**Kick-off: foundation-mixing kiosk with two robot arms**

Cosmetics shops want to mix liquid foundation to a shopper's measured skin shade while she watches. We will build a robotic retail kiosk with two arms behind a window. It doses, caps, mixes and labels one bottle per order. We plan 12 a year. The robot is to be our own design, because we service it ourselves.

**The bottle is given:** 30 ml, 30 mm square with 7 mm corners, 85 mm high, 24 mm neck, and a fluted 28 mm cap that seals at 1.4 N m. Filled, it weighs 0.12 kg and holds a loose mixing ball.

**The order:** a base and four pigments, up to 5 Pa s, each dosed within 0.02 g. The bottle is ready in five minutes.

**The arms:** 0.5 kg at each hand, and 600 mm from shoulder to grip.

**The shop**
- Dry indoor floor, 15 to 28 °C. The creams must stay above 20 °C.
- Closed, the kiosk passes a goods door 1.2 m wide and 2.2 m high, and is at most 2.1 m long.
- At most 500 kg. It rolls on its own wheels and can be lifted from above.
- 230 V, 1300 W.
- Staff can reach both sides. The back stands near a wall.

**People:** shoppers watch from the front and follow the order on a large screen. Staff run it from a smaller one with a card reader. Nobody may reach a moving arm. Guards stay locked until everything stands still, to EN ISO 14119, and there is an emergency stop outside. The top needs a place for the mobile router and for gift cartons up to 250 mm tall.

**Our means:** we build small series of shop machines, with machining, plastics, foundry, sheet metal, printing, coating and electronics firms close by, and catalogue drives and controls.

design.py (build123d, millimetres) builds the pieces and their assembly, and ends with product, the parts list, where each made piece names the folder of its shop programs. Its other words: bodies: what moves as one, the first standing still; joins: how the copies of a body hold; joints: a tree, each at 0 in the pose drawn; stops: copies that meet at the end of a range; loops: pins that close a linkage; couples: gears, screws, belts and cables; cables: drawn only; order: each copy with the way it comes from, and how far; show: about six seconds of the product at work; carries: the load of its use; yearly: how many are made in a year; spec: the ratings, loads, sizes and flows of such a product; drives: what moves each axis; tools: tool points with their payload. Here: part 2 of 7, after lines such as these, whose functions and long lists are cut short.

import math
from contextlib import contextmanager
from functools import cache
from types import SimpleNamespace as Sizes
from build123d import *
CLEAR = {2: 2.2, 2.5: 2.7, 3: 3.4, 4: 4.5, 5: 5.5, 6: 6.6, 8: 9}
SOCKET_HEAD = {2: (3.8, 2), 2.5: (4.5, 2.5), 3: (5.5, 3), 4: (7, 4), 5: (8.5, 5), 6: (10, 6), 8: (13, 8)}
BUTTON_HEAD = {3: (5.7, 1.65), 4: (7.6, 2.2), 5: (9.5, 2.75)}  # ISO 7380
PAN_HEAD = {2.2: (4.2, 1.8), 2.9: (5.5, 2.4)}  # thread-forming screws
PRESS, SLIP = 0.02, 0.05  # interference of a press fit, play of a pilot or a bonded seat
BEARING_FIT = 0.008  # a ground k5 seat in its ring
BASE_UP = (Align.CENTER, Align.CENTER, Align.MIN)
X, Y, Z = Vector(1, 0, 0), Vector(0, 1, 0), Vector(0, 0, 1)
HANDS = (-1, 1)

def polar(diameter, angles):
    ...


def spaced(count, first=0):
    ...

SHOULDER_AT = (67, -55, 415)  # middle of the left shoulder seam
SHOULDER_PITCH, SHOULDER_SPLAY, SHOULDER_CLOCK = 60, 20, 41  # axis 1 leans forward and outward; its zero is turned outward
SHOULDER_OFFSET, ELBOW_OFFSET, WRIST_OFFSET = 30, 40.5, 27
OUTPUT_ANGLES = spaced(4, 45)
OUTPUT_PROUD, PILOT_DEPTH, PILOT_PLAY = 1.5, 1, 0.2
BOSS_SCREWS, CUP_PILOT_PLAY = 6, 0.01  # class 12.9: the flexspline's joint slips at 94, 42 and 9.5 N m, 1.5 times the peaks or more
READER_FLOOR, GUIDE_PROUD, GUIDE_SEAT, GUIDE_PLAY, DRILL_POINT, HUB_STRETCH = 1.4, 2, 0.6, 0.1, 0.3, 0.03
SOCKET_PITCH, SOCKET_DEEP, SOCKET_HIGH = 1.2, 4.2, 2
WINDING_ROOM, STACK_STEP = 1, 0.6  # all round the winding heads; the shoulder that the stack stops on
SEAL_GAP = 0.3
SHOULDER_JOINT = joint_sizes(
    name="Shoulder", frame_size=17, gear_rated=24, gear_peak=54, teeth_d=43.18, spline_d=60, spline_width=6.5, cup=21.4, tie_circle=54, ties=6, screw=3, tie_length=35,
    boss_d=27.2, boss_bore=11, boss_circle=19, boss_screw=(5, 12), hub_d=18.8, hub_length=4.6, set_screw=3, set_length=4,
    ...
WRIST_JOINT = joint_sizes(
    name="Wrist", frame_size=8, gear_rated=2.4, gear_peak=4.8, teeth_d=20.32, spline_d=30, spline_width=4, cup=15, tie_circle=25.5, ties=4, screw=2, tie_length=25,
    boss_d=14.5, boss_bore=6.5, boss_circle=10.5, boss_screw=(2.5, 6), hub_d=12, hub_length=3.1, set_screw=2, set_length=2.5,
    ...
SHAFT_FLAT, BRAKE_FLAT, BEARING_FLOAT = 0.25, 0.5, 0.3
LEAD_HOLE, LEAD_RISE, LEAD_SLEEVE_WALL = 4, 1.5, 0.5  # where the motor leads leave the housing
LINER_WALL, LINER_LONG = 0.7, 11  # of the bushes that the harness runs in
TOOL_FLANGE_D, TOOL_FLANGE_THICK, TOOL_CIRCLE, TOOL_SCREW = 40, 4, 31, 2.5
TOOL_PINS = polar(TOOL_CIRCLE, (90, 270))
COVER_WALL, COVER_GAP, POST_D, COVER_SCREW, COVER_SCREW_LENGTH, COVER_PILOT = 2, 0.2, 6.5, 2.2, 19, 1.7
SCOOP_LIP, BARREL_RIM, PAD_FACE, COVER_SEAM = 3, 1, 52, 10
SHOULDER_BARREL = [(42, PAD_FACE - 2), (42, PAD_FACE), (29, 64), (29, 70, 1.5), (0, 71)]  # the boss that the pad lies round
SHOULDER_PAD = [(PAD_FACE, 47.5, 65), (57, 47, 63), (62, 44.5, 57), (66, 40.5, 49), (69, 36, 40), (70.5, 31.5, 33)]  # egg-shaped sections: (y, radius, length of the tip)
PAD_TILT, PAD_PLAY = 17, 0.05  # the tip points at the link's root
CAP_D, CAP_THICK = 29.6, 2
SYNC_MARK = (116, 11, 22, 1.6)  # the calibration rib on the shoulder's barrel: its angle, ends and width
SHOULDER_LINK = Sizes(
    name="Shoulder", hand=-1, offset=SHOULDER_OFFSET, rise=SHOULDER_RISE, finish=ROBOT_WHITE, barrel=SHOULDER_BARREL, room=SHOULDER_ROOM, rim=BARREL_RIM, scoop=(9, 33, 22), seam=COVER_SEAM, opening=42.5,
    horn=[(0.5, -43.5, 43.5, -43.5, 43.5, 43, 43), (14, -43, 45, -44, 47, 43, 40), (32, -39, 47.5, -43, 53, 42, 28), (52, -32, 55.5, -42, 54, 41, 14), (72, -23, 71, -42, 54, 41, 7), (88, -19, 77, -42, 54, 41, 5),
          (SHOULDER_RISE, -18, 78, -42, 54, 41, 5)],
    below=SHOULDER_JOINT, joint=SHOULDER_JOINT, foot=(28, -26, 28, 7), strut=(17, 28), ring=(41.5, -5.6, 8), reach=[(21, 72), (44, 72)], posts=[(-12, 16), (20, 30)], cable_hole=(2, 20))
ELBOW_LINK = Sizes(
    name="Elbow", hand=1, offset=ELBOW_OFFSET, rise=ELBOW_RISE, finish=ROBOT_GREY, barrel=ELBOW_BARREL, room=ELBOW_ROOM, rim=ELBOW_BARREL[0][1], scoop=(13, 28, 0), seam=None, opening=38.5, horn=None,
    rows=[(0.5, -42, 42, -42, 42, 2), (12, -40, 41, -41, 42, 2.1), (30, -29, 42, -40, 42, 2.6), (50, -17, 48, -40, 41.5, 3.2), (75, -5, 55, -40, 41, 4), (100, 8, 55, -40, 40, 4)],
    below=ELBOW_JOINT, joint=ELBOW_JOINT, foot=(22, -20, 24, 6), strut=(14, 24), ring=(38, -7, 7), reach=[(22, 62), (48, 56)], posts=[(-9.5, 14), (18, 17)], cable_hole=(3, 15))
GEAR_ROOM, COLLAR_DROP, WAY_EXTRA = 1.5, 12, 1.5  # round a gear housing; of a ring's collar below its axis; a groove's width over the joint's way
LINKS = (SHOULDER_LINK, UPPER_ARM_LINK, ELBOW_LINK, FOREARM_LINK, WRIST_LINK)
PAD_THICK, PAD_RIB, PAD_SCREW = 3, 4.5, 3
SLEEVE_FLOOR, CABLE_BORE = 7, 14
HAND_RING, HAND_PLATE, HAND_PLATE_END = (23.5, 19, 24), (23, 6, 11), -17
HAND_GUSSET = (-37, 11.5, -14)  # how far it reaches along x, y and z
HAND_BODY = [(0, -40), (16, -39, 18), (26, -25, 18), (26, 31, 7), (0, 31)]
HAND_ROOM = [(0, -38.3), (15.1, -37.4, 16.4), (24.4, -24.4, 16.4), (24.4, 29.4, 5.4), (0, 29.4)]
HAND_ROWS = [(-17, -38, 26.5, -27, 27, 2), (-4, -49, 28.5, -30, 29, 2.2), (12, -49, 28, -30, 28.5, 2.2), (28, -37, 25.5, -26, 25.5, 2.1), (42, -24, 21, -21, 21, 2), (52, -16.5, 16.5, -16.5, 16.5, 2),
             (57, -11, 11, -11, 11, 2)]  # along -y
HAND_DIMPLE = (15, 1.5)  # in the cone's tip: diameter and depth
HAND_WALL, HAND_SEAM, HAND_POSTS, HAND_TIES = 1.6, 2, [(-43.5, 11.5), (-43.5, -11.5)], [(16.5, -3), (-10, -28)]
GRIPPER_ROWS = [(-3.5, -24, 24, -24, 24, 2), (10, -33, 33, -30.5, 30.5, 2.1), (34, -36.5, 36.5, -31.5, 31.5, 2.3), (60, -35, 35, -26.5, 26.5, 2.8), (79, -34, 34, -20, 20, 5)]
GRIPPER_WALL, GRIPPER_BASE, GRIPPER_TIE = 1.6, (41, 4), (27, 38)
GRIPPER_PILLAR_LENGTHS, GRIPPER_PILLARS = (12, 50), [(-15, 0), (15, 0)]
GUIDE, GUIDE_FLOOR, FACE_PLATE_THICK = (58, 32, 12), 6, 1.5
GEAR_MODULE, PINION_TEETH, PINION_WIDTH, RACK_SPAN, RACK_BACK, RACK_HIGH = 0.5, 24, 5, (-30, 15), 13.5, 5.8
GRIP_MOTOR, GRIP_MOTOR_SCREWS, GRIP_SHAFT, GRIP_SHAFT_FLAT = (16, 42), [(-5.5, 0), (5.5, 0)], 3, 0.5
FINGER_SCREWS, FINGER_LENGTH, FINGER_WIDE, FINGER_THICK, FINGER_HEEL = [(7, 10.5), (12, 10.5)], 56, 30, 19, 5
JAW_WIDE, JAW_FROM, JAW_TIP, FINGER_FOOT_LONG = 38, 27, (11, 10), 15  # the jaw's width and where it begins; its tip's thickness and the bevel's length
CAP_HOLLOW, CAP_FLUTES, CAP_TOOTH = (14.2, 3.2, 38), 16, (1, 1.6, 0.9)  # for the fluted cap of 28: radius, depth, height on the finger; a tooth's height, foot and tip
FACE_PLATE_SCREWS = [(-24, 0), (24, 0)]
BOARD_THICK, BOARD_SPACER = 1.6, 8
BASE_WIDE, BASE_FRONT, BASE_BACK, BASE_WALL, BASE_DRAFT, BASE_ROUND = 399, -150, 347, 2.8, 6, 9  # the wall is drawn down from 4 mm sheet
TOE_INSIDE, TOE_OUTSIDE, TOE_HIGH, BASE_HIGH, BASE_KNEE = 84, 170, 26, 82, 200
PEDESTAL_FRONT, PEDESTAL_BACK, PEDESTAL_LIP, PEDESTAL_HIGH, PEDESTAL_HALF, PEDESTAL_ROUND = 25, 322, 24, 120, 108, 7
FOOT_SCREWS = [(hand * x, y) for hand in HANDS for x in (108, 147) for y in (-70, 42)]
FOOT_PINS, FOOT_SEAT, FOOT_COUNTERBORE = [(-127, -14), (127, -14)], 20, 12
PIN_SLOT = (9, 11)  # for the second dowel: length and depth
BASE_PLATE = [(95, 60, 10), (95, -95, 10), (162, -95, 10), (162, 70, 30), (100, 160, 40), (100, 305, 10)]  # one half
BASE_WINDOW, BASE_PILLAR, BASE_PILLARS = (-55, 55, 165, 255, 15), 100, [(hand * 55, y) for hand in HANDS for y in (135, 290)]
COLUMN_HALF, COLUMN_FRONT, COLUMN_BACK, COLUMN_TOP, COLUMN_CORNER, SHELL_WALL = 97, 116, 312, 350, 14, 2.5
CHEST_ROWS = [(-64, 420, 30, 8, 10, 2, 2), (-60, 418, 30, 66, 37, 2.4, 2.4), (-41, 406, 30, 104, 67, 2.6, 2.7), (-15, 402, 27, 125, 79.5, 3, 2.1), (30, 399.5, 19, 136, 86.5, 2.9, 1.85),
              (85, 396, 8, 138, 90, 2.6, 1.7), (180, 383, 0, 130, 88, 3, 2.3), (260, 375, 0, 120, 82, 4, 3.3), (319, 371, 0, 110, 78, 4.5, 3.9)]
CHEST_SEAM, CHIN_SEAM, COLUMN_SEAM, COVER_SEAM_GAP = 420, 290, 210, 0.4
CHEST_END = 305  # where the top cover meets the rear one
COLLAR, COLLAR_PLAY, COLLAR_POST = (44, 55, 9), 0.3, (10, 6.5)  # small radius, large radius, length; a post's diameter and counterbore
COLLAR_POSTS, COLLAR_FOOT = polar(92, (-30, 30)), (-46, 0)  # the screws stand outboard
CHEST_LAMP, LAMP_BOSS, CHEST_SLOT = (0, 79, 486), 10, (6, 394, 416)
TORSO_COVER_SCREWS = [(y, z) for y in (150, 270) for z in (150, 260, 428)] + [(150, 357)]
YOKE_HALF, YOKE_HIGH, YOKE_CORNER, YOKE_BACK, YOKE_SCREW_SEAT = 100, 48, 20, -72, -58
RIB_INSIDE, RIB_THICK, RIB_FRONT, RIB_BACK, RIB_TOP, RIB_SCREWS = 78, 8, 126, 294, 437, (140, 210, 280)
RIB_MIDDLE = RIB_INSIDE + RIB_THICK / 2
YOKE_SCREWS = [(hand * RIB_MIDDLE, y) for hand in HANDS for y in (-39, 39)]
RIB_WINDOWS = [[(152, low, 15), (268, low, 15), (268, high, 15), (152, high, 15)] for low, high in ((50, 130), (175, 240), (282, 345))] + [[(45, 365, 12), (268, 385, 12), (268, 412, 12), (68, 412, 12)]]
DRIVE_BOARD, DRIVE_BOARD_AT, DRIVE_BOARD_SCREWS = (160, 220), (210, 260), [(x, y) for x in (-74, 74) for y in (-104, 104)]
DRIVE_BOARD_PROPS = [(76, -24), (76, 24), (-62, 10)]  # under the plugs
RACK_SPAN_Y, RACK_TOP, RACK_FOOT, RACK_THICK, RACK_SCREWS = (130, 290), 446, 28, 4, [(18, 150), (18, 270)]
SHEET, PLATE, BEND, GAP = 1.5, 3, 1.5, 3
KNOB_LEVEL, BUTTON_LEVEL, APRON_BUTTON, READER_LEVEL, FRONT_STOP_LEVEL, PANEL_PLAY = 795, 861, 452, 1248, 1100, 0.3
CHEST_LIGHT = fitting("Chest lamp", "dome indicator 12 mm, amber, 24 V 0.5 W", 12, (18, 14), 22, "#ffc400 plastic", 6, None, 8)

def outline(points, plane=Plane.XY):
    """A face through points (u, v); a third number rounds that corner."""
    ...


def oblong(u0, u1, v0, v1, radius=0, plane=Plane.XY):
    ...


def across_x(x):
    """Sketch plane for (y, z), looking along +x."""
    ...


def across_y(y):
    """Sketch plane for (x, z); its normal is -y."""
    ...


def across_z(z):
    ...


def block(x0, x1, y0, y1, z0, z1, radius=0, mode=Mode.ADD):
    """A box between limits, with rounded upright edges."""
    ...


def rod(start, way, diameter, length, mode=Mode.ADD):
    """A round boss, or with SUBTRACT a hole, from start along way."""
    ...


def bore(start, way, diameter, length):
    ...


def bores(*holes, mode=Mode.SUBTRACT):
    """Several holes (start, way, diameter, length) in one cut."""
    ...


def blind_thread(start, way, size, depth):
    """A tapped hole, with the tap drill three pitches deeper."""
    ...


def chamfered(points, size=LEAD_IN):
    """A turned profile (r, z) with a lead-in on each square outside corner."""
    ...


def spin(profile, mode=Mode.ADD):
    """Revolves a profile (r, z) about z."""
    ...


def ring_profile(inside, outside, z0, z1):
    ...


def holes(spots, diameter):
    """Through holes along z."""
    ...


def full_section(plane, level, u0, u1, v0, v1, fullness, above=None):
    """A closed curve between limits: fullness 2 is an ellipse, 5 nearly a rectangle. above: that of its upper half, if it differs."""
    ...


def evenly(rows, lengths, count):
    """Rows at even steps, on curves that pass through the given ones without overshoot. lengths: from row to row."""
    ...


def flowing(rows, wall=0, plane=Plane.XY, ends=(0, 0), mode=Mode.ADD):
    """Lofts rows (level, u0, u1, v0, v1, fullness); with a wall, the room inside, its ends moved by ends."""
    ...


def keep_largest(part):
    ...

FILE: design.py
def folded(points, plane, length, thick=SHEET, radius=BEND, mode=Mode.ADD):
    """Sheet along a line of points (u, v), lying to its left, drawn out along the plane's normal. A third number is that bend's outer radius."""
    line = [Vector(p[0], p[1]) for p in points]
    lefts = [(b - a).normalized().rotate(Axis.Z, 90) for a, b in zip(line, line[1:])]
    near, far = [], []
    for p, here, before, after in zip(points, line, lefts[:1] + lefts, lefts + lefts[-1:]):
        turn, outer = before.cross(after).Z, p[2] if len(p) > 2 else radius + thick
        radii = (0, 0) if abs(turn) < 1e-6 else (outer, outer - thick) if turn > 0 else (outer - thick, outer)
        across = here + (before + after) * (thick / (1 + before.dot(after)))
        near.append((here.X, here.Y, radii[0]))
        far.append((across.X, across.Y, radii[1]))
    extrude(outline(near + far[::-1], plane), length, dir=plane.z_dir, mode=mode)


def pierce(plane, spots, diameter, reach=8):
    """Holes through a wall that lies within reach of the plane."""
    with Locations(*[plane.location * Pos(*spot) for spot in spots]):
        Cylinder(diameter / 2, 2 * reach, mode=Mode.SUBTRACT)


def cut_out(face, reach=8):
    extrude(face, reach, both=True, mode=Mode.SUBTRACT)


def moved(spots, at):
    return [(at[0] + x, at[1] + y) for x, y in spots]


# ---------------------------------------------------------------- joint units: made pieces

def gear_housing_profile(s):
    cup_room, (low, high), top = s.teeth_d / 2 + 0.7, s.flange, s.cup + 3
    return chamfered([(s.spline_d / 2 + PRESS / 2, s.skirt), (s.housing_d / 2 - SLIP / 2, s.skirt), (s.housing_d / 2 - SLIP / 2, low), (s.flange_d / 2, low), (s.flange_d / 2, high),
                      (s.housing_d / 2, high), (s.housing_d / 2, top), (s.bearing_d / 2 + PRESS / 2, top), (s.bearing_d / 2 + PRESS / 2, s.cup), (cup_room, s.cup), (cup_room, 0), (s.spline_d / 2 + PRESS / 2, 0)])


def make_gear_housing(s):
    """Centres the circular spline and the output bearing; its flange bolts to the link."""
    with BuildPart() as housing:
        spin(gear_housing_profile(s))
        holes(s.tie_spots + s.mount_spots, CLEAR[s.screw])
    return housing.part


def motor_housing_profile(s):
    front, seal, recess = -s.spline_width, s.o_ring[0] / 2 + s.o_ring[1] + 0.1, 0.8 * s.o_ring[1]
    lip, seat, stator = s.ball[1] / 2 - 1.2, s.ball[1] / 2 + SLIP / 4, s.stator_d / 2 + SLIP / 2
    return chamfered([(seal, front), (s.spline_d / 2, front), (s.spline_d / 2, s.motor_flange), (s.motor_d / 2, s.motor_flange), (s.motor_d / 2, s.motor_end), (stator, s.motor_end),
                      (stator, s.stack_front), (stator - STACK_STEP, s.stack_front), (stator - STACK_STEP, s.motor_floor), (seat, s.motor_floor),
                      (seat, s.front_bearing), (lip, s.front_bearing), (lip, front - recess), (seal, front - recess)])


def make_motor_housing(s):
    """Its flange closes the grease room on an O-ring and a sealed bearing. The stator's stack stops on the step in its bore."""
    with BuildPart() as housing:
        spin(motor_housing_profile(s))
        holes(s.tie_spots, CLEAR[s.screw])
        bore((s.motor_d / 2, 0, s.stator_back + LEAD_RISE), -X, LEAD_HOLE, 4)  # motor leads
    return housing.part


def end_shield_profile(s):
    spigot, seat, floor = s.stator_d / 2 + SLIP / 8, s.ball[1] / 2 + SLIP / 4, s.rear_bearing - s.ball[2] - BEARING_FLOAT
    return chamfered([(seat, s.rear_bearing), (spigot, s.rear_bearing), (spigot, s.motor_end), (s.motor_d / 2, s.motor_end), (s.motor_d / 2, s.shield_back),
                      (seat - 1.2, s.shield_back), (seat - 1.2, floor), (seat, floor)])


def make_end_shield(s):
    """The rear bearing is bonded in it under a light preload, clear of the floor."""
    with BuildPart() as shield:
        spin(end_shield_profile(s))
        if s.brake_length:
            holes(s.brake_spots, 2)
    return shield.part


def rotor_shaft_profile(s, stock=0):
    """stock: left on the seats that are ground."""
    seat, rotor, plug, tail = (s.ball[0] + BEARING_FIT) / 2 + stock, (s.rotor_bore - SLIP) / 2, s.plug_bore / 2 - PRESS / 4 + stock, (s.plug_bore - SLIP) / 2
    front, rear, end = s.front_bearing - s.ball[2], s.rear_bearing - s.ball[2] - 0.5, s.motor_track
    return chamfered([(s.shaft_bore / 2, s.hub_length), (plug, s.hub_length), (plug, 0.3 - s.spline_width), (seat, 0.3 - s.spline_width), (seat, front), (rotor, front), (rotor, s.rear_bearing),
                      (seat, s.rear_bearing), (seat, rear), (tail, rear), (tail, end), (s.shaft_bore / 2, end)], 0.2)


def make_rotor_shaft(s):
    with BuildPart() as shaft:
        spin(rotor_shaft_profile(s))
        block(s.plug_bore / 2 - SHAFT_FLAT, s.plug_bore, -s.plug_bore, s.plug_bore, 0, s.hub_length, mode=Mode.SUBTRACT)  # flat for the set screw
        if s.brake_length:
            block(s.plug_bore / 2 - BRAKE_FLAT, s.plug_bore, -s.plug_bore, s.plug_bore, s.back, s.shield_back, mode=Mode.SUBTRACT)  # flat for the brake's hub
    return shaft.part


def make_cable_tube(s):
    """Turns with the output, keeps the harness off the rotor and carries the output's encoder ring; a lip seal runs on its bright drawn outside."""
    diameter, wall = s.tube
    with BuildPart() as tube:
        spin(ring_profile(diameter - 2 * wall, diameter, s.back - GUIDE_SEAT + 0.2, s.face - 2))
    return tube.part


def tube_guide_profile(s):
    """From the reader's back, without the tube's seat."""
    way, seat = s.tube[0] / 2 - s.tube[1], s.shaft_bore / 2 + 1 + PRESS
    return [(way, READER_FLOOR), (seat, READER_FLOOR), (seat, 0), (seat + 0.8, 0), (seat + 0.8, -GUIDE_PROUD), (way + 1, -GUIDE_PROUD), (way, 1 - GUIDE_PROUD)]


def make_tube_guide(s):
    """Centres the cable tube's tail in the rotor shaft; its flared lip keeps the harness off the tube's edge."""
    r = (s.tube[0] + GUIDE_PLAY) / 2
    with BuildPart() as guide:
        spin(tube_guide_profile(s))
        spin([(0, READER_FLOOR), (r, READER_FLOOR), (r, -GUIDE_SEAT), (0, -GUIDE_SEAT - 2 * r * DRILL_POINT)], Mode.SUBTRACT)
    return guide.part


# ---------------------------------------------------------------- joint units: bought pieces

def make_circular_spline(s):
    with BuildPart() as spline:
        spin(chamfered(ring_profile(1.002 * s.teeth_d, s.spline_d, -s.spline_width, 0)))
        holes(s.tie_spots, CLEAR[s.screw])
    return spline.part


def make_flexspline(s):
    r, wall, boss = 0.4965 * s.teeth_d, 0.012 * s.teeth_d, s.boss_d / 2
    with BuildPart() as cup:
        spin([(s.boss_bore / 2, s.cup), (boss, s.cup), (boss, s.cup - wall / 2), (r - 4 * wall, s.cup - wall / 2), (r - wall / 2, s.cup - 4 * wall), (r - wall / 2, wall), (r, 0), (r, -s.spline_width),
              (r - 1.5 * wall, -s.spline_width), (r - 1.5 * wall, s.cup - 4.5 * wall), (r - 4.5 * wall, s.cup - 1.5 * wall), (boss, s.cup - 1.5 * wall), (boss, s.boss_top), (s.boss_bore / 2, s.boss_top)])
        holes(s.boss_spots, CLEAR[s.boss_screw[0]])
    return cup.part


def make_wave_generator(s):
    """Fitted with its hub inside the cup, and bedded on the shaft in sealant. The hub's end takes the lip seal; the groove is the gap of its thin bearing."""
    r, race, back = 0.475 * s.teeth_d, 0.41 * s.teeth_d, 0.3 - s.spline_width
    with BuildPart() as plug:
        spin([(s.plug_bore / 2, back), (r, back), (r, 0), (race + 0.6, 0), (race + 0.6, -1), (race - 0.6, -1), (race - 0.6, 0), (s.hub_d / 2, 0), (s.hub_d / 2, s.hub_end),
              (s.seal[0] / 2, s.hub_end), (s.seal[0] / 2, s.hub_length + SEAL_GAP), (s.plug_bore / 2, s.hub_length + SEAL_GAP)])
        bore((0, 0, s.hub_length / 2), X, s.set_screw, s.hub_d)
    return plug.part


def make_lip_seal(s):
    """Its lip faces the grease and presses on the cable tube, which shuts the way through the rotor shaft to brake and encoder."""
    (outside, wide), tube = s.seal, s.tube[0] / 2
    r, lip = outside / 2 + PRESS, tube * (1 - HUB_STRETCH)
    with BuildPart() as seal:
        spin([(tube + 0.4, 0), (r, 0), (r, wide), (r - 0.6, wide), (r - 0.6, 0.6), (tube + 0.9, 0.6), (tube + 0.5, wide - 0.2), (tube + 0.2, wide - 0.2), (lip, wide - 0.6)])
    return seal.part


def make_bearing_outer_ring(s):
    with BuildPart() as ring:
        spin(chamfered(ring_profile(s.output_d + 0.4, s.bearing_d, s.cup, s.face - OUTPUT_PROUD)))
        holes(s.tie_spots, s.screw)
    return ring.part


def make_bearing_output_ring(s):
    """Its ground spigot centres the flexspline."""
    inside, spigot, end = (s.tube[0] + SLIP) / 2, (s.boss_bore - CUP_PILOT_PLAY) / 2, s.boss_top + 0.3
    with BuildPart() as ring:
        spin(chamfered([(inside, end), (spigot, end), (spigot, s.cup), (s.output_d / 2, s.cup), (s.output_d / 2, s.face), (inside, s.face)], 0.2))
        holes(s.boss_spots, s.boss_screw[0])
        holes(s.output_spots, s.output_screw)
        bore((*s.dowel_spot, s.face), -Z, s.dowel - PRESS / 2, s.dowel + 2)
    return ring.part


def make_stator(s):
    """Laminated stack between its two winding heads."""
    r, inside, rear = s.stator_d / 2, s.rotor_d / 2 + 0.3, s.stator_back + s.winding_head
    with BuildPart() as stator:
        spin([(s.winding_r, s.stator_front), (s.winding_r, s.stack_front), (r - 0.2, s.stack_front), (r, s.stack_front - 0.2), (r, rear), (s.winding_r, rear),
              (s.winding_r, s.stator_back), (inside, s.stator_back), (inside, s.stator_front)])
    return stator.part


def make_rotor(s):
    with BuildPart() as rotor:
        spin(ring_profile(s.rotor_bore, s.rotor_d, s.stator_back + 2.5, s.stator_front - 2.5))
    return rotor.part


def make_brake_body(s):
    hub, disc, z = s.plug_bore / 2 + 2.5, s.brake_circle / 2 - 2, s.shield_back
    with BuildPart() as body:
        spin([(hub, z), (s.brake_d / 2, z), (s.brake_d / 2, s.brake_back), (hub, s.brake_back), (hub, z - 3.6), (disc, z - 3.6), (disc, z - 1.4), (hub, z - 1.4)])
        holes(s.brake_spots, CLEAR[2])
    return body.part


def make_brake_disc(s):
    r, hub, disc, z = s.plug_bore / 2, s.plug_bore / 2 + 2, s.brake_circle / 2 - 2.4, s.shield_back
    with BuildPart() as rotor:
        spin([(r, z - 0.5), (hub, z - 0.5), (hub, z - 1.5), (disc, z - 1.5), (disc, z - 3.5), (hub, z - 3.5), (hub, z - 6), (r, z - 6)])
        block(r - BRAKE_FLAT + SLIP / 2, r + 0.5, -3, 3, z - 6, z - 0.5)  # D-bore
    return rotor.part


def make_encoder_ring(s):
    with BuildPart() as ring:
        spin(ring_profile(s.plug_bore, s.plug_bore + 6, s.motor_track, s.motor_track + s.track))
    return ring.part


def make_output_encoder_ring(s):
    """Captive in the reader. Its rubber hub grips the cable tube, and slides off it when the motor is drawn."""
    level = s.back + READER_FLOOR + 0.2
    with BuildPart() as ring:
        spin(ring_profile(s.tube[0] * (1 - HUB_STRETCH), s.plug_bore + 6, level, level + s.track))
    return ring.part


def make_encoder_reader(s):
    """A cap with the sensors of both rings, and one keyed socket for motor, brake and encoder. The plug sinks into it, and its leads leave sideways."""
    room, floor, (ways, edge) = s.plug_bore / 2 + 3.4, s.back + READER_FLOOR, s.socket
    half = (ways + 1.5) * SOCKET_PITCH / 2
    with BuildPart() as reader:
        spin([(room, s.brake_back), (s.brake_d / 2, s.brake_back), (s.brake_d / 2, s.back), (s.shaft_bore / 2 + 1, s.back), (s.shaft_bore / 2 + 1, floor), (room, floor)])
        block(edge - SOCKET_DEEP, edge, -half, half, s.back - SOCKET_HIGH, s.back)
        if s.brake_length:
            holes(s.brake_spots, CLEAR[2])
    return reader.part


def make_lead_sleeve(long):
    with BuildPart() as sleeve:
        spin(ring_profile(LEAD_HOLE - 2 * LEAD_SLEEVE_WALL, LEAD_HOLE - SLIP, -long, 0))
    return sleeve.part


def make_harness_bush(diameter, long):
    r = diameter / 2
    with BuildPart() as bush:
        spin([(r - LINER_WALL, -long), (r, -long), (r, 0), (r + 1, 0), (r + 1, 0.8), (r - LINER_WALL, 0.8, 0.6)])
    return bush.part



def side_plane(link, y):
    return across_y(link.hand * y)


def along(link):
    return Y * link.hand


def bracket_foot(link):
    """The seat on the roll joint below: pilot, screws, dowel and the way for the harness."""
    s, top = link.below, link.foot[3]
    bore((0, 0, -PILOT_DEPTH), Z, s.output_d + PILOT_PLAY, PILOT_DEPTH)
    bore((0, 0, 0), Z, 2 * s.way, top)
    for x, y in s.output_spots:
        bore((x, y, 0), Z, CLEAR[s.output_screw], top)
    bore((0, link.hand * s.dowel_spot[1], 0), Z, s.dowel + SLIP, top)


def liner_bore(link):
    return link.joint.way + 3


def strut_holes(link):
    inner, outer = link.strut
    for x, z in link.posts:
        bore((x, link.hand * inner, z), along(link), 2.5, outer - inner)
    bore((link.cable_hole[0], link.hand * inner, link.cable_hole[1]), along(link), liner_bore(link), outer - inner)


def seat_spots(link):
    return [(link.offset + x, link.rise + z) for x, z in link.joint.mount_spots]


def make_ring_bracket(link):
    """Foot, strut and the ring that carries the next joint's gear housing; a half collar leads the ring's load into the strut."""
    half, back, front, top = link.foot
    radius, seat, rear = link.ring
    left, right = link.reach
    strut = [(-half, -PILOT_DEPTH), (half, -PILOT_DEPTH), (half, top + 8, 20), right, left, (-half, top + 8, 5)]
    with BuildPart() as collar:
        extrude(oblong(-link.rise, link.rise, 0, link.rise - COLLAR_DROP, 0, side_plane(link, rear)), front - rear, dir=along(link))
        rod((link.offset, link.hand * seat, link.rise), along(link), 2 * radius, front - seat, Mode.INTERSECT)
    with BuildPart() as bracket:
        extrude(oblong(-half, half, -PILOT_DEPTH, top, 0, side_plane(link, back)), front - back, dir=along(link))
        extrude(outline(strut, side_plane(link, link.strut[0])), link.strut[1] - link.strut[0], dir=along(link))
        add(collar.part)
        rod((link.offset, link.hand * seat, link.rise), along(link), 2 * radius, rear - seat)
        bore((link.offset, link.hand * seat, link.rise), along(link), link.joint.housing_d, front - seat)
        if link is ELBOW_LINK:  # the ring shows between the two barrels and hides the flange
            bore((link.offset, link.hand * seat, link.rise), along(link), link.joint.flange_d + 0.6, link.joint.flange[1] - link.joint.flange[0])
        for x, z in seat_spots(link):
            start = (x, link.hand * seat, z)
            blind_thread(start, along(link), link.joint.screw, 12) if z < link.rise - COLLAR_DROP else bore(start, along(link), link.joint.screw, rear - seat)
        bracket_foot(link)
        strut_holes(link)
    return bracket.part


def make_cheek_bracket(link):
    """Foot, a deep web that is arched round the gear housing, and the cheek that bolts to a bending joint's output."""
    half, back, front, top = link.foot
    (radius, thick), s, out = link.cheek, link.joint, along(link)
    centre, summit, crown, seat = Vector(link.offset, link.rise), link.rise + 2 * radius, link.domes[-1][0], link.face + thick
    on_cheek = lambda y, x=0, z=0: (link.offset + x, link.hand * y, link.rise + z)

    def tangent(x, turn):
        gap = Vector(x, top + 8) - centre
        touch = centre + gap.normalized().rotate(Axis.Z, turn * math.degrees(math.acos(radius / gap.length))) * radius
        return touch.X, touch.Y

    web = [(-half, -PILOT_DEPTH), (half, -PILOT_DEPTH), (half, top + 8, 20), tangent(half, 1), tangent(-half, -1), (-half, top + 8, 20)]
    with BuildPart() as blank:
        extrude(outline(web, side_plane(link, back)), crown - back, dir=out)
        rod(on_cheek(back), out, 2 * radius, crown - back)
    with BuildPart() as bracket:
        block(-link.rise, link.rise, *sorted((link.hand * back, link.hand * front)), -PILOT_DEPTH, summit)
        for y, z, x0, x1 in link.backing:
            extrude(outline([(x0, z), (x1, z), (x1 + 100, z + 70), (x1 + 100, summit + 10), (x0, summit + 10)], side_plane(link, front)), y - front, dir=out)
        for y, dome in link.domes:
            rod(on_cheek(front), out, 2 * dome, y - front)
        add(blank.part, mode=Mode.INTERSECT)
        for z, y in link.steps:
            block(-link.rise, link.rise, *sorted((link.hand * back, link.hand * y)), z, summit, mode=Mode.SUBTRACT)
        bores((on_cheek(link.face - PILOT_DEPTH), -out, s.housing_d + 2 * GEAR_ROOM, link.face), (on_cheek(link.face), -out, s.output_d + PILOT_PLAY, PILOT_DEPTH))
        bores((on_cheek(link.face), out, 2 * s.way, thick), (on_cheek(seat), out, link.recess, crown), (on_cheek(link.face, 0, s.output_circle / 2), out, s.dowel + SLIP, crown))
        for x, z in s.output_spots:
            bores((on_cheek(link.face, x, z), out, CLEAR[s.output_screw], thick), (on_cheek(seat, x, z), out, SOCKET_HEAD[s.output_screw][0] + 0.5, crown))
        for start, end, floor in link.ways:
            with BuildSketch(side_plane(link, floor)) as groove:
                SlotArc(Edge.make_line(start, end), s.way + WAY_EXTRA)
            extrude(groove.sketch, crown, dir=out, mode=Mode.SUBTRACT)
        bracket_foot(link)
        strut_holes(link)
    return bracket.part


def make_hand_bracket():
    """A ring for the unit of axis 5 and, square to it, a fork for the unit of axis 6, joined by a gusset that fills the corner between the two units."""
    s, (radius, y0, y1), (fork, z0, z1), (far, inner, low) = WRIST_JOINT, HAND_RING, HAND_PLATE, HAND_GUSSET
    flat, end = y1 - 1.5, HAND_PLATE_END
    with BuildPart() as bracket:
        rod((-WRIST_OFFSET, 0, z0), Z, 2 * fork, z1 - z0)
        block(end, 0, -fork, fork, z0, z1, mode=Mode.SUBTRACT)
        block(-WRIST_OFFSET - 4, end, 0, flat, z0, z1)
        extrude(outline([(far, inner), (end, inner), (end, y0, 3), (end + 4, y0), (end + 4, flat), (-WRIST_OFFSET - 4, flat), (far, y0 + 1.5)], across_z(low)), z0 - low, dir=Z)
        extrude(across_y(y1) * (Face(Wire.make_circle(radius)) & oblong(3 - radius, radius, -radius, radius)), y1 - y0)
        bore((0, inner, 0), Y, s.housing_d, y1 - inner)
        bore((-WRIST_OFFSET, 0, low), Z, s.housing_d, z1 - low)
        bore((-WRIST_OFFSET, 0, z1), Z, s.flange_d + 0.6, radius)
        for u, v in s.mount_spots:
            bore((u, y0, v), Y, s.screw, y1 - y0)
            start = (-WRIST_OFFSET - u, v, z1)
            blind_thread(start, -Z, s.screw, s.mount_length - 2) if v > inner else bore(start, -Z, s.screw, z1 - z0)
        for x, y in HAND_POSTS:
            bore((x, y, z0), Z, 2, z1 - z0)
    return bracket.part


def sleeve_radius(sleeve, z):
    (r0, r1), (z0, z1) = sleeve.outside, sleeve.pad
    return r0 + (r1 - r0) * (z - z0) / (z1 - z0)


def sleeve_seat(sleeve):
    return sleeve.face - sleeve.joint.face + sleeve.joint.flange[0]


def sleeve_profile(sleeve):
    (r0, r1), (z0, z1), end, seat = sleeve.outside, sleeve.pad, sleeve.face - 0.5, sleeve_seat(sleeve)
    pilot, s = sleeve.link.below.output_d / 2, sleeve.joint
    room = min(sleeve.room, s.housing_d / 2)
    inside = [(s.housing_d / 2, seat - 12), (room, seat - 12)] if room < s.housing_d / 2 else []
    return chamfered([(CABLE_BORE / 2, 0), (pilot, 0), (pilot, OUTPUT_PROUD), (r0, OUTPUT_PROUD), (r0, z0), (r1, z1), (sleeve.rim, z1), (sleeve.rim, end),
                      (sleeve.mouth, end), (sleeve.mouth, seat), (s.housing_d / 2, seat), *inside, (room, SLEEVE_FLOOR), (CABLE_BORE / 2, SLEEVE_FLOOR)])


def make_sleeve(sleeve):
    """The tube of the upper arm or forearm; it shows as the light ribs and rim between the pads."""
    s, below = sleeve.joint, sleeve.link.below
    with BuildPart() as tube:
        spin(sleeve_profile(sleeve))
        for x, y in below.output_spots:
            blind_thread((x, y, 0), Z, below.output_screw, SLEEVE_FLOOR) if sleeve.joint is WRIST_JOINT else bore((x, y, 0), Z, below.output_screw, SLEEVE_FLOOR)
        bore((0, -sleeve.link.hand * below.dowel_spot[1], 0), Z, below.dowel - PRESS / 2, below.dowel + 2)
        for x, y in s.mount_spots:
            blind_thread((x, y, sleeve_seat(sleeve)), -Z, s.screw, s.mount_length - 2)
        for hand in HANDS:
            for z in sleeve.screws:
                bore((0, 0, z), Y * hand, PAD_SCREW, sleeve.rim)
    return tube.part


def pad_seat(sleeve, z):
    return sleeve_radius(sleeve, z) + 1.4


def pad_span(sleeve):
    return sleeve.pad[0] + 0.3, sleeve.pad[1] - 0.3


def make_pad(sleeve):
    """Integral-skin foam, bonded to the sleeve."""
    z0, z1 = pad_span(sleeve)
    r0, r1 = sleeve_radius(sleeve, z0), sleeve_radius(sleeve, z1)
    with BuildPart() as pad:
        spin([(r0, z0), (r0 + PAD_THICK, z0, 1.5), (r1 + PAD_THICK + 1.2, z1 - 18, 60), (r1 + PAD_THICK, z1, 1.5), (r1, z1)])
        extrude(oblong(-sleeve.rim - 5, sleeve.rim + 5, PAD_RIB, sleeve.rim + 5), sleeve.face, mode=Mode.INTERSECT)
        for z in sleeve.screws:
            bore((0, 0, z), Y, CLEAR[PAD_SCREW], sleeve.rim + 5)
            bore((0, pad_seat(sleeve, z), z), Y, BUTTON_HEAD[PAD_SCREW][0] + 0.6, 5)
    return pad.part


def tool_flange_profile():
    s = WRIST_JOINT
    return chamfered([(s.way, 0), ((s.output_d + PILOT_PLAY) / 2, 0), ((s.output_d + PILOT_PLAY) / 2, -PILOT_DEPTH), (TOOL_FLANGE_D / 2, -PILOT_DEPTH), (TOOL_FLANGE_D / 2, TOOL_FLANGE_THICK), (s.way, TOOL_FLANGE_THICK)])


def make_tool_flange():
    s = WRIST_JOINT
    with BuildPart() as flange:
        spin(tool_flange_profile())
        with Locations(*[(*spot, TOOL_FLANGE_THICK) for spot in s.output_spots]):
            CounterBoreHole(CLEAR[s.output_screw] / 2, 2.1, 2.2)
        holes([s.dowel_spot], s.dowel + SLIP)
        holes(polar(TOOL_CIRCLE, OUTPUT_ANGLES), TOOL_SCREW)
        holes(TOOL_PINS, s.dowel + SLIP)
    return flange.part



def link_named(name):
    return next(link for link in LINKS if link.name == name)


def barrel(link, profile, mode=Mode.ADD):
    centre = Vector(link.offset, 0, link.rise)
    points = [(0, profile[0][1]), *profile]
    revolve(outline(points, Plane(centre, x_dir=-Z, z_dir=(-Z).cross(along(link)))), Axis(centre, Y), mode=mode)


def scoop(link, deeper, mode=Mode.SUBTRACT):
    """All that lies on the other link's side of the barrel."""
    (low, high, radius), edge = link.scoop, (link.horn or link.rows)[0][3]
    slope, rim = (high - low) / (link.rim - edge), link.rim + deeper
    drop = deeper * math.hypot(1, slope)
    corners = [(rim, high + slope * deeper - drop, radius and radius + deeper), (rim, 2 * link.rise, 0), (edge - 8, 2 * link.rise, 0), (edge - 8, low - 8 * slope - drop, 0)]
    extrude(outline([(link.hand * y, z, r) for y, z, r in corners], across_x(-link.rise)), 3 * link.rise, dir=X, mode=mode)


def link_rows(link):
    return [(z, x0, x1, *sorted((link.hand * y0, link.hand * y1)), n) for z, x0, x1, y0, y1, n in link.rows]


def horn(link, wall):
    """A neck that grows from its round root into the barrel, whose far half closes it; with a wall, the room inside."""
    rows, sections = evenly(link.horn, [b[0] - a[0] for a, b in zip(link.horn, link.horn[1:])], 13), []
    for k, (z, *limits, inner, outer) in enumerate(rows):
        before, after = rows[max(k - 1, 0)], rows[min(k + 1, len(rows) - 1)]
        lean = [math.hypot(1, (b - a) / (after[0] - before[0]) * (k < len(rows) - 1)) for a, b in zip(before[1:5], after[1:5])]
        x0, x1, y0, y1 = (v + wall * more * way for v, more, way in zip(limits, lean, (1, -1, 1, -1)))
        y0, y1, inner, outer = link.hand * y0, link.hand * y1, inner - wall * max(lean[:3]), outer - wall * max(lean)
        sections.append(outline([(x0, y0, inner), (x1, y0, inner), (x1, y1, outer), (x0, y1, outer)], across_z(z - wall / 2 * (k == 0))))
    with BuildPart() as body:
        loft(sections)
        revolve(outline([(link.offset, y0), (x1, y0, inner), (x1, y1, outer), (link.offset, y1)], across_z(link.rise)), Axis((link.offset, 0, link.rise), -Y), 180)
        scoop(link, wall)
        if not wall:
            fillet(body.edges(Select.NEW).filter_by(GeomType.LINE, reverse=True), SCOOP_LIP)
        if link.barrel:
            block(-link.rise, link.rise, *sorted((link.hand * (PAD_FACE - wall), link.hand * link.rise)), 0, 2 * link.rise, mode=Mode.SUBTRACT)
            barrel(link, link.room if wall else link.barrel)
    return body.part

def link_body(link, wall):
    if link.horn:
        return horn(link, wall)
    with BuildPart() as body:
        flowing(link_rows(link), wall, ends=(-wall / 2, -wall))
        barrel(link, link.room if wall else link.barrel)
        scoop(link, wall)
    return body.part


@cache
def link_shell(name):
    """The skin of a link, hollow, with the posts that reach the bracket from both sides."""
    link = link_named(name)
    inner, outer = link.strut
    with BuildPart() as room:
        add(link_body(link, COVER_WALL))
        for x, z in link.posts:
            bore((x, link.hand * outer, z), along(link), POST_D, 40)
            bore((x, link.hand * inner, z), -along(link), POST_D, 70)
    with BuildPart() as shell:
        add(link_body(link, 0))
        if link is SHOULDER_LINK:
            angle, start, end, rib = SYNC_MARK
            (x, z), = polar(2 * (link.horn[-1][2] - link.offset), [angle])
            rod((link.offset + x, link.hand * start, link.rise + z), along(link), rib, end - start)
        add(room.part, mode=Mode.SUBTRACT)
        bore((link.offset, 0, link.rise), along(link), 2 * link.opening, link.rim + COVER_WALL + 0.5)
        for x, z in link.posts:
            bore((x, link.hand * outer, z), along(link), 2.6, 40)
            bore((x, link.hand * (outer + 2), z), along(link), PAN_HEAD[COVER_SCREW][0] + 0.3, 40)
            bore((x, link.hand * inner, z), -along(link), COVER_PILOT, COVER_SCREW_LENGTH - (outer - inner))
    return shell.part


def inner_side(link, gap):
    """What belongs to the inner cover: all before the seam, or else the far half of the collar and the scoop's wall; and two posts."""
    with BuildPart() as side:
        if not link.seam:
            scoop(link, COVER_WALL + 1 + bool(link.horn) + gap, Mode.ADD)
        block(-link.rise, 2 * link.rise, *sorted((-link.hand * link.rise, link.hand * ((link.seam or 0) + gap))), -1, 2 * link.rise)
        for x, z in link.posts:
            rod((x, link.hand * (link.strut[0] + 1), z), -along(link), POST_D + 1 + gap, link.strut[0] + 2)
    return side.part


def make_outer_cover(link):
    with BuildPart() as cover:
        add(link_shell(link.name))
        add(inner_side(link, COVER_GAP), mode=Mode.SUBTRACT)
    return keep_largest(cover.part)


def make_inner_cover(link):
    with BuildPart() as cover:
        add(link_shell(link.name))
        add(inner_side(link, 0), mode=Mode.INTERSECT)
    return keep_largest(cover.part)


def pad_boss():
    """The barrel's boss as the pad's mould has it, (r, z)."""
    (foot, _), (_, face), (neck, knee), *_ = SHOULDER_BARREL
    return [(0, face), (foot + PAD_PLAY, face), (neck + PAD_PLAY, knee + PAD_PLAY), (neck + 0.4, SHOULDER_PAD[-1][0]), (0, SHOULDER_PAD[-1][0])]


def egg(level, radius, tip):
    """A half circle, and a half ellipse that points along x."""
    ends, pull = [Vector(0, -radius), Vector(tip, 0), Vector(0, radius), Vector(-radius, 0)], 4 * (math.sqrt(2) - 1) / 3
    return across_z(level) * Face(Wire([Edge.make_bezier(a, a + b * pull, b + a * pull, b) for a, b in zip(ends, ends[1:] + ends[:1])]))


def make_shoulder_pad():
    with BuildPart() as pad:
        loft([egg(*section) for section in SHOULDER_PAD])
        spin(pad_boss(), Mode.SUBTRACT)
    return pad.part


def make_elbow_cap():
    with BuildPart() as cap:
        spin([(0, 0), (CAP_D / 2, 0), (CAP_D / 2, CAP_THICK + 1.5), (CAP_D / 2 - 1.5, CAP_THICK + 1.5), (CAP_D / 2 - 4, CAP_THICK - 0.5, 3), (0, CAP_THICK - 0.5)])
    return cap.part


@cache
def hand_shell():
    roll, (dimple, deep) = Axis((-WRIST_OFFSET, 0, 0), Z), HAND_DIMPLE
    with BuildPart() as room:
        flowing(HAND_ROWS[:-1], HAND_WALL, Plane.XZ, ends=(HAND_WALL, 0))
        revolve(outline(HAND_ROOM, Plane.XZ.shift_origin(roll.position)), roll)
        bores(*[((x, y, -40), Z, POST_D, 80) for x, y in HAND_TIES])
    with BuildPart() as shell:
        flowing(HAND_ROWS, 0, Plane.XZ)
        revolve(outline(HAND_BODY, Plane.XZ.shift_origin(roll.position)), roll)
        add(room.part, mode=Mode.SUBTRACT)
        bores(((0, HAND_RING[1] - 5, 0), Y, 2 * HAND_RING[0] + 1, 16), ((-WRIST_OFFSET, 0, 27), Z, TOOL_FLANGE_D + 1, 6), ((0, -HAND_ROWS[-1][0], 0), Y, dimple, deep))
    return shell.part


def make_hand_front_cover():
    with BuildPart() as cover:
        add(hand_shell())
        split(bisect_by=across_z(HAND_SEAM), keep=Keep.TOP)
        for x, y in HAND_TIES:
            bore((x, y, HAND_SEAM), Z, COVER_PILOT, 8.5)
    return keep_largest(cover.part)


def make_hand_rear_cover():
    seat = HAND_PLATE[1]
    with BuildPart() as cover:
        add(hand_shell())
        split(bisect_by=across_z(HAND_SEAM), keep=Keep.BOTTOM)
        bores(*[((x, y, seat), -Z, POST_D, seat + 28.5) for x, y in HAND_POSTS], mode=Mode.ADD)
        bores(*[((x, y, seat - 4), -Z, 4.3, 45) for x, y in HAND_POSTS], *[((x, y, HAND_SEAM - 2.5), -Z, PAN_HEAD[COVER_SCREW][0] + 0.3, 30) for x, y in HAND_TIES])
        bores(*[((x, y, seat), -Z, CLEAR[2] + 0.2, 5) for x, y in HAND_POSTS], *[((x, y, HAND_SEAM), -Z, 2.6, 3) for x, y in HAND_TIES])
    return keep_largest(cover.part)


# ---------------------------------------------------------------- gripper

PITCH_RADIUS = GEAR_MODULE * PINION_TEETH / 2
GRIPPER_BOARD_LEVEL = GRIPPER_BASE[1] + GRIPPER_PILLAR_LENGTHS[0]
GUIDE_LEVEL = GRIPPER_BOARD_LEVEL + BOARD_THICK + GRIPPER_PILLAR_LENGTHS[1]
BACKLASH = 0.05


def make_gripper_base():
    diameter, thick = GRIPPER_BASE
    with BuildPart() as base:
        Cylinder(diameter / 2, thick, align=BASE_UP)
        holes(polar(TOOL_CIRCLE, OUTPUT_ANGLES), CLEAR[TOOL_SCREW])
        holes(GRIPPER_PILLARS, 3)
        holes(TOOL_PINS, WRIST_JOINT.dowel + SLIP)
        holes([(0, 0)], 2 * WRIST_JOINT.way)
    return base.part


def make_gripper_shell():
    """One of two like halves, which close round base and guide."""
    x, z = GRIPPER_TIE
    with BuildPart() as room:
        flowing(GRIPPER_ROWS, GRIPPER_WALL)
        block(-40, 40, -40, 40, GRIPPER_BASE[1] + 2, GUIDE_LEVEL - 2, mode=Mode.INTERSECT)
        for hand in HANDS:
            bore((hand * x, -40, z), Y, POST_D, 80)
    with BuildPart() as shell:
        flowing(GRIPPER_ROWS)
        add(room.part, mode=Mode.SUBTRACT)
        split(bisect_by=across_y(0), keep=Keep.BOTTOM)
        bore((0, 0, GRIPPER_BASE[1] + 0.2), -Z, GRIPPER_BASE[0] + 0.3, GRIPPER_BASE[1] + TOOL_FLANGE_THICK)
        bore((0, 0, 0), Z, GRIPPER_BASE[0] - 3, 8)
        block(-GUIDE[0] / 2 - 0.2, GUIDE[0] / 2 + 0.2, -GUIDE[1] / 2 - 0.2, GUIDE[1] / 2 + 0.2, GUIDE_LEVEL - 0.1, GUIDE_LEVEL + GUIDE[2], 3.2, Mode.SUBTRACT)
        block(-22, 22, -12, 12, GUIDE_LEVEL - 4, GUIDE_LEVEL, 3, Mode.SUBTRACT)
        block(-40, 40, -RACK_BACK - 0.5, RACK_BACK + 0.5, GUIDE_LEVEL + GUIDE_FLOOR - 0.5, GUIDE_LEVEL + GUIDE[2], mode=Mode.SUBTRACT)
        bore((-x, 0, z), Y, COVER_PILOT, 8.5)
        bore((x, 0, z), Y, 2.6, 3)
        bore((x, 2.5, z), Y, PAN_HEAD[COVER_SCREW][0] + 0.3, 40)
    return shell.part


def make_gripper_guide():
    long, wide, high = GUIDE
    with BuildPart() as guide:
        block(-long / 2, long / 2, -wide / 2, wide / 2, 0, high, 3)
        for hand in HANDS:
            block(-long, long, *sorted((hand * (PITCH_RADIUS - GEAR_MODULE - 0.1), hand * (RACK_BACK + SLIP))), GUIDE_FLOOR, high, mode=Mode.SUBTRACT)
        block(-9, 9, -PITCH_RADIUS, PITCH_RADIUS, GUIDE_FLOOR, high, mode=Mode.SUBTRACT)
        holes([(0, 0)], 6.1)
        with Locations(*[(*spot, GUIDE_FLOOR) for spot in GRIP_MOTOR_SCREWS]):
            CounterBoreHole(CLEAR[2] / 2, 2.1, 2.4)
        with Locations(*[(*spot, high) for spot in GRIPPER_PILLARS]):
            CounterBoreHole(CLEAR[3] / 2, 3, high - 4)
        holes(FACE_PLATE_SCREWS, 3)
    return guide.part


def make_gripper_face_plate():
    long, wide, _ = GUIDE
    with BuildPart() as plate:
        block(-long / 2, long / 2, -wide / 2, wide / 2, 0, FACE_PLATE_THICK, 3)
        for hand in HANDS:  # each finger's foot runs in a slot, open at its own end
            block(*sorted((-hand, hand * long)), *sorted((hand * 8, hand * 12.8)), 0, FACE_PLATE_THICK, 1, Mode.SUBTRACT)
        holes(FACE_PLATE_SCREWS, CLEAR[3])
    return plate.part


def pinion_bore():
    """A D, to suit the motor's shaft."""
    return Face(Wire.make_circle((GRIP_SHAFT + SLIP) / 2)) & oblong(-GRIP_SHAFT, (GRIP_SHAFT + SLIP) / 2 - GRIP_SHAFT_FLAT, -GRIP_SHAFT, GRIP_SHAFT)


def make_pinion():
    """Involute teeth at 20 degrees, a tooth facing each rack."""
    base, tip, root = PITCH_RADIUS * math.cos(math.radians(20)), PITCH_RADIUS + GEAR_MODULE, PITCH_RADIUS - 1.25 * GEAR_MODULE
    involute = lambda r: math.tan(a := math.acos(min(base / r, 1))) - a
    half = lambda r: math.degrees((math.pi * GEAR_MODULE / 2 - BACKLASH) / (2 * PITCH_RADIUS) + involute(PITCH_RADIUS) - involute(r))
    radii = (root, base, PITCH_RADIUS, (PITCH_RADIUS + tip) / 2, tip)
    flanks = [(r, -half(r)) for r in radii] + [(r, half(r)) for r in radii[::-1]]
    with BuildPart() as pinion:
        extrude(outline([polar(2 * r, [middle + turn])[0] for middle in spaced(PINION_TEETH) for r, turn in flanks]), PINION_WIDTH)
        cut_out(pinion_bore())
    return pinion.part


def rack_gaps():
    pitch = math.pi * GEAR_MODULE
    return [k * pitch for k in range(math.floor(RACK_SPAN[0] / pitch), math.ceil(RACK_SPAN[1] / pitch) + 1)]


def rack_blank():
    block(*RACK_SPAN, PITCH_RADIUS - GEAR_MODULE, RACK_BACK, 0, RACK_HIGH)
    holes(FINGER_SCREWS, 2)


def make_rack():
    lean, half = math.tan(math.radians(20)), math.pi * GEAR_MODULE / 4
    flank = [(-1.2 * GEAR_MODULE, half + 1.2 * GEAR_MODULE * lean), (1.25 * GEAR_MODULE, half - 1.25 * GEAR_MODULE * lean)]
    with BuildPart() as rack:
        rack_blank()
        gaps = [outline([(x - w, PITCH_RADIUS + y) for y, w in flank] + [(x + w, PITCH_RADIUS + y) for y, w in flank[::-1]]) for x in rack_gaps()]
        extrude(gaps, RACK_HIGH, dir=Z, mode=Mode.SUBTRACT)
    return rack.part


FINGER_FOOT = GUIDE[2] - GUIDE_FLOOR - RACK_HIGH + FACE_PLATE_THICK + BUTTON_HEAD[3][1] + 0.35


def make_finger():
    """Its jaw, at x = 0, has a hollow for the bottle's neck and, across it, one for the cap, whose flutes three teeth hold against the spindle's torque."""
    (radius, deep, level), (high, foot, tip) = CAP_HOLLOW, CAP_TOOTH
    cap = across_y(0).shift_origin((deep - radius, 0, level))
    with BuildSketch(cap) as hollow:
        Circle(radius)
        with PolarLocations(radius, 3, -360 / CAP_FLUTES, 2 * 360 / CAP_FLUTES, endpoint=True):
            Polygon((0, -foot / 2), (0, foot / 2), (-high, tip / 2), (-high, -tip / 2), align=None, mode=Mode.SUBTRACT)
    (thin, bevel), (first, second) = JAW_TIP, FINGER_SCREWS
    side = [(0, FINGER_FOOT), (FINGER_THICK, FINGER_FOOT), (FINGER_THICK, FINGER_LENGTH - bevel), (thin, FINGER_LENGTH), (0, FINGER_LENGTH)]
    half = [(FINGER_WIDE / 2, FINGER_FOOT), (FINGER_WIDE / 2, JAW_FROM), (JAW_WIDE / 2, JAW_FROM + (JAW_WIDE - FINGER_WIDE) / 2), (JAW_WIDE / 2, FINGER_LENGTH)]
    with BuildSketch(across_z(FINGER_FOOT + FINGER_HEEL)) as well:
        SlotArc(Edge.make_line(first, second), SOCKET_HEAD[2][0] + 0.8)
    with BuildPart() as finger:
        extrude(outline(side, across_y(0)), JAW_WIDE, both=True)
        extrude(outline(half + [(-y, z) for y, z in half[::-1]], across_x(0)), FINGER_THICK, dir=X, mode=Mode.INTERSECT)
        block(0, FINGER_FOOT_LONG, 8.3, 12.5, 0, FINGER_FOOT)
        extrude(hollow.sketch, JAW_WIDE, both=True, mode=Mode.SUBTRACT)
        bore((-9, 0, 22), Z, 22, FINGER_LENGTH)
        holes(FINGER_SCREWS, CLEAR[2])
        extrude(well.sketch, FINGER_LENGTH, mode=Mode.SUBTRACT)
    return finger.part


def make_grip_motor():
    diameter, length = GRIP_MOTOR
    with BuildPart() as motor:
        spin([(0, -length), (diameter / 2 - 1, -length), (diameter / 2 - 1, 6 - length), (diameter / 2, 6 - length), (diameter / 2, 0), (3, 0), (3, 2), (GRIP_SHAFT / 2 + 0.05, 2), (GRIP_SHAFT / 2 + 0.05, -4), (0, -4)])
        for x, y in GRIP_MOTOR_SCREWS:
            bore((x, y, 0), -Z, 2, 4)
    return motor.part


def make_grip_motor_shaft():
    with BuildPart() as shaft:
        spin(chamfered(ring_profile(0, GRIP_SHAFT, -3.8, GUIDE_FLOOR + PINION_WIDTH + 0.4)))
        block(GRIP_SHAFT / 2 - GRIP_SHAFT_FLAT, GRIP_SHAFT, -GRIP_SHAFT, GRIP_SHAFT, GUIDE_FLOOR + 0.4, GUIDE[2], mode=Mode.SUBTRACT)
    return shaft.part


def make_board(size, spots, screw):
    with BuildPart() as board:
        block(-size[0] / 2, size[0] / 2, -size[1] / 2, size[1] / 2, 0, BOARD_THICK)
        holes(spots, screw + 0.2)
    return board.part



YOKE = Pos(0, *SHOULDER_AT[1:]) * Rot(SHOULDER_PITCH, 0, 0)  # z is the mean of the two shoulder axes
YOKE_SEAT = SHOULDER_JOINT.flange[0] - SHOULDER_JOINT.face


def shoulder_seam(hand):
    """In the yoke's frame."""
    return Pos(hand * SHOULDER_AT[0], 0, 0) * Rot(0, hand * SHOULDER_SPLAY, 0)


def base_body(wall, bottom, top):
    """Feet and pedestal, drafted; with a wall, the room inside, which is also the forming tool."""
    half, front, back, inside, outside = BASE_WIDE / 2 - wall, BASE_FRONT + wall, BASE_BACK - wall, TOE_INSIDE + wall, TOE_OUTSIDE - wall
    foot = [(inside, 70 + wall, 8), (inside, front, 18 - wall), (outside, front, 22 - wall), (half, BASE_KNEE, 150), (half - 22, back, 55 - wall)]
    ramp = [(BASE_FRONT - 5, bottom), (BASE_BACK + 5, bottom), (BASE_BACK + 5, BASE_HIGH - wall), (BASE_KNEE, BASE_HIGH - wall, 200), (BASE_FRONT - 5, TOE_HIGH - wall)]
    lip, knee, run = PEDESTAL_FRONT + wall, PEDESTAL_LIP - 0.4 * wall, (COLUMN_FRONT - 6 - PEDESTAL_FRONT) / (PEDESTAL_HIGH - PEDESTAL_LIP)
    slope = [(BASE_BACK, bottom), (BASE_BACK, top), (lip + run * (top - knee), top), (lip, knee, 30 - wall), (lip - 0.08 * (knee - bottom), bottom)]
    with BuildPart() as feet:
        extrude(outline(foot + [(-x, y, r) for x, y, r in foot[::-1]], across_z(-4)), BASE_HIGH + 8, taper=BASE_DRAFT)
        extrude(outline(ramp, across_x(-BASE_WIDE)), 2 * BASE_WIDE, dir=X, mode=Mode.INTERSECT)
        fillet([edge for face in feet.faces() if face.normal_at().Z > 0.9 for edge in face.edges() if edge.bounding_box().min.X * edge.bounding_box().max.X > 0 or edge.center().Y < 100 or edge.center().Y > BASE_KNEE + 50], BASE_ROUND - wall)
    with BuildPart() as pedestal:
        extrude(oblong(wall - PEDESTAL_HALF, PEDESTAL_HALF - wall, 0, PEDESTAL_BACK - wall, 20 - wall, across_z(-4)), PEDESTAL_HIGH + 10, taper=3)
        extrude(outline(slope, across_x(-BASE_WIDE)), 2 * BASE_WIDE, dir=X, mode=Mode.INTERSECT)
        fillet([edge for edge in pedestal.edges() if edge.center().Y < COLUMN_FRONT and abs(edge.center().X) > 50 and bottom + 1 < edge.center().Z < top - 1], 14 - wall)
        fillet(pedestal.faces().sort_by(Axis.Z)[-1].edges(), PEDESTAL_ROUND - wall)
    return feet.part + pedestal.part


def make_base_plate():
    """Eight M5 screws and two dowels, one in a hole and one in a slot, hold it to the deck; ribs and rack are screwed on from below."""
    with BuildSketch() as slot:
        with Locations(FOOT_PINS[1]):
            SlotOverall(PIN_SLOT[0], 6 + SLIP)
    with BuildPart() as plate:
        extrude(outline(BASE_PLATE + [(-x, y, r) for x, y, r in BASE_PLATE[::-1]], Plane.XY), FOOT_SEAT, dir=Z)
        cut_out(oblong(*BASE_WINDOW, Plane.XY), FOOT_SEAT)
        holes(FOOT_SCREWS, CLEAR[5])
        holes(FOOT_PINS[:1], 6 + SLIP)
        extrude(slot.sketch, PIN_SLOT[1], mode=Mode.SUBTRACT)
        holes(BASE_PILLARS, 4)
        for spots, size in (([(hand * RIB_MIDDLE, y) for hand in HANDS for y in RIB_SCREWS], 5), (RACK_SCREWS, 4)):
            holes(spots, CLEAR[size])
            bores(*[((x, y, 0), Z, 2 * size, FOOT_COUNTERBORE) for x, y in spots])
        bores(*[((x, y, PEDESTAL_HIGH - BASE_WALL - BASE_PILLAR), Z, 10, FOOT_SEAT) for x, y in BASE_PILLARS])
    return plate.part


def base_slots():
    """Where ribs and rack pass the shell: x from, x to, y from, y to."""
    return [(hand * RIB_MIDDLE - 6, hand * RIB_MIDDLE + 6, RIB_FRONT - 3, RIB_BACK + 3) for hand in HANDS] + [(-5, RACK_FOOT + 4, RACK_SPAN_Y[0] - 3, RACK_SPAN_Y[1] + 3)]


def make_base_shell():
    with BuildPart() as shell:
        add(base_body(0, 1, PEDESTAL_HIGH))
        add(base_body(BASE_WALL, -4, PEDESTAL_HIGH - BASE_WALL), mode=Mode.SUBTRACT)
        cut_out([oblong(*slot, 4.5, across_z(PEDESTAL_HIGH)) for slot in base_slots()])
        holes(FOOT_SCREWS, 10)
        holes(BASE_PILLARS, CLEAR[4])
    return shell.part


def yoke_edge(y):
    """A point (y, z) of the yoke's back."""
    return tuple((YOKE * Pos(0, y, YOKE_BACK)).position)[1:]


def make_rib():
    """Stands on the base plate; its slanted edge carries the yoke."""
    top, bottom = yoke_edge(YOKE_HIGH), yoke_edge(-YOKE_HIGH)
    edge = [(RIB_FRONT, FOOT_SEAT), (RIB_BACK, FOOT_SEAT), (RIB_BACK, RIB_TOP, 12), (top[0] + 50, RIB_TOP, 30), top, bottom, (bottom[0] + 16, bottom[1] - 5, 10), (RIB_FRONT, bottom[1] - 5, 30)]
    with BuildPart() as rib:
        extrude(outline(edge, across_x(0)), RIB_THICK / 2, both=True)
        for window in RIB_WINDOWS:
            cut_out(outline(window, across_x(0)))
        pierce(across_x(0), TORSO_COVER_SCREWS, 4)
        pierce(across_x(0), moved([(-x, y) for x, y in DRIVE_BOARD_SCREWS + DRIVE_BOARD_PROPS], DRIVE_BOARD_AT), 3)
        for y in RIB_SCREWS:
            blind_thread((0, y, FOOT_SEAT), Z, 5, 14)
        for _, y in YOKE_SCREWS[:2]:
            blind_thread((0, *yoke_edge(y)), -Plane(YOKE).z_dir, 5, 13)
    return rib.part


def make_yoke():
    """Each flank of its ridge seats one shoulder unit."""
    s, slope = SHOULDER_JOINT, math.tan(math.radians(SHOULDER_SPLAY))
    seat = (shoulder_seam(1) * Pos(0, 0, YOKE_SEAT)).position
    ridge, edge = seat.Z + seat.X * slope, seat.Z + (seat.X - YOKE_HALF) * slope
    with BuildPart() as yoke:
        extrude(outline([(-YOKE_HALF, YOKE_BACK), (YOKE_HALF, YOKE_BACK), (YOKE_HALF, edge), (0, ridge), (-YOKE_HALF, edge)], across_y(0)), YOKE_HIGH, both=True)
        block(-YOKE_HALF, YOKE_HALF, -YOKE_HIGH, YOKE_HIGH, YOKE_BACK, 0, YOKE_CORNER, Mode.INTERSECT)
        for hand in HANDS:
            flank = Plane(shoulder_seam(hand) * Pos(0, 0, YOKE_SEAT))
            bore(flank.origin, -flank.z_dir, s.housing_d, 70)
            for spot in s.mount_spots + [(hand * x, y) for x, y in COLLAR_POSTS]:
                blind_thread(flank.from_local_coords(spot), -flank.z_dir, s.screw, 8)
        for x, y in YOKE_SCREWS:
            bore((x, y, YOKE_BACK), Z, CLEAR[5], -YOKE_BACK)
            bore((x, y, YOKE_SCREW_SEAT), Z, 10, -YOKE_BACK)
    return yoke.part


def make_collar():
    """A shallow cone that runs on into the chest; its skirt stands in the chest's hole."""
    (small, large, length), (post, counterbore) = COLLAR, COLLAR_POST
    with BuildPart() as collar:
        for x, y in (*COLLAR_POSTS, COLLAR_FOOT):
            rod((x, y, YOKE_SEAT), Z, post, -YOKE_SEAT)
        spin([(0, YOKE_SEAT), (large - 1, YOKE_SEAT), (large - 1, -length - 0.5), (small + 1, -3), (0, -3)], Mode.INTERSECT)
        spin([(35, -1.8), (small - 3, -1.8), (small - 3, -0.3), (small + 1, -0.3, 6), (large, -length), (large, -length - 6), (large - SHELL_WALL, -length - 6), (large - SHELL_WALL, -length - 1), (small + 1, -4.5), (35, -4.5)])
        for x, y in COLLAR_POSTS:
            bore((x, y, YOKE_SEAT), Z, CLEAR[3], 4)
            bore((x, y, YOKE_SEAT + 4), Z, counterbore, -YOKE_SEAT)
    return collar.part


def torso_body(wall):
    """Chest and column; with a wall, the room inside."""
    sections, rows = [], evenly(CHEST_ROWS, [math.dist(a[:5], b[:5]) for a, b in zip(CHEST_ROWS, CHEST_ROWS[1:])], 26)
    for k, (y, z, lean, wide, high, *fullness) in enumerate(rows):
        before, after = rows[max(k - 1, 0)], rows[min(k + 1, len(rows) - 1)]
        flare = math.atan2(after[4] - before[4], math.dist(before[:2], after[:2]))
        plane = Plane(Pos(0, y, z) * Rot(90 - lean, 0, 0))
        level, less = (wall, wall) if k == len(rows) - 1 else (-wall * math.sin(flare), wall * math.cos(flare))
        sections.append(full_section(plane, level, less - wide, wide - less, less - high, high - less, *fullness))
    with BuildPart() as body:
        loft(sections)
        block(wall - COLUMN_HALF, COLUMN_HALF - wall, COLUMN_FRONT + wall, COLUMN_BACK - wall, PEDESTAL_HIGH + 0.5 - wall, COLUMN_TOP + wall, COLUMN_CORNER - wall)
    return body.part


@cache
def torso_shell():
    rib_face, posts = RIB_INSIDE + RIB_THICK + 0.1, [(hand, y, z) for hand in HANDS for y, z in TORSO_COVER_SCREWS]
    seams = [Plane(YOKE * shoulder_seam(hand)) for hand in HANDS]
    with BuildPart() as room:
        add(torso_body(SHELL_WALL))
        bores(*[((hand * rib_face, y, z), X * hand, 13, 60) for hand, y, z in posts])
    with BuildPart() as shell:
        add(torso_body(0))
        bores(*[((hand * (rib_face + 3), y, z), X * hand, 8.4, 60) for hand, y, z in posts])
        add(room.part, mode=Mode.SUBTRACT)
        bores(*[(seam.origin + seam.z_dir * 15, -seam.z_dir, 2 * (COLLAR[1] + COLLAR_PLAY), 35) for seam in seams], *[((hand * rib_face, y, z), X * hand, CLEAR[4], 4) for hand, y, z in posts])
    return shell.part


def make_chest_top():
    with BuildPart() as cover:
        add(torso_shell())
        x, y, z = CHEST_LAMP
        block(-BASE_WIDE, BASE_WIDE, BASE_FRONT, CHEST_END - COVER_SEAM_GAP, CHEST_SEAM + COVER_SEAM_GAP, z + LAMP_BOSS, mode=Mode.INTERSECT)
        rod((x, y, z - LAMP_BOSS), Z, 20, LAMP_BOSS)
        bores(((x, y, z), Z, 19, 10), ((x, y, z - LAMP_BOSS), Z, CHEST_LIGHT.thread + PANEL_PLAY, LAMP_BOSS))
    return cover.part
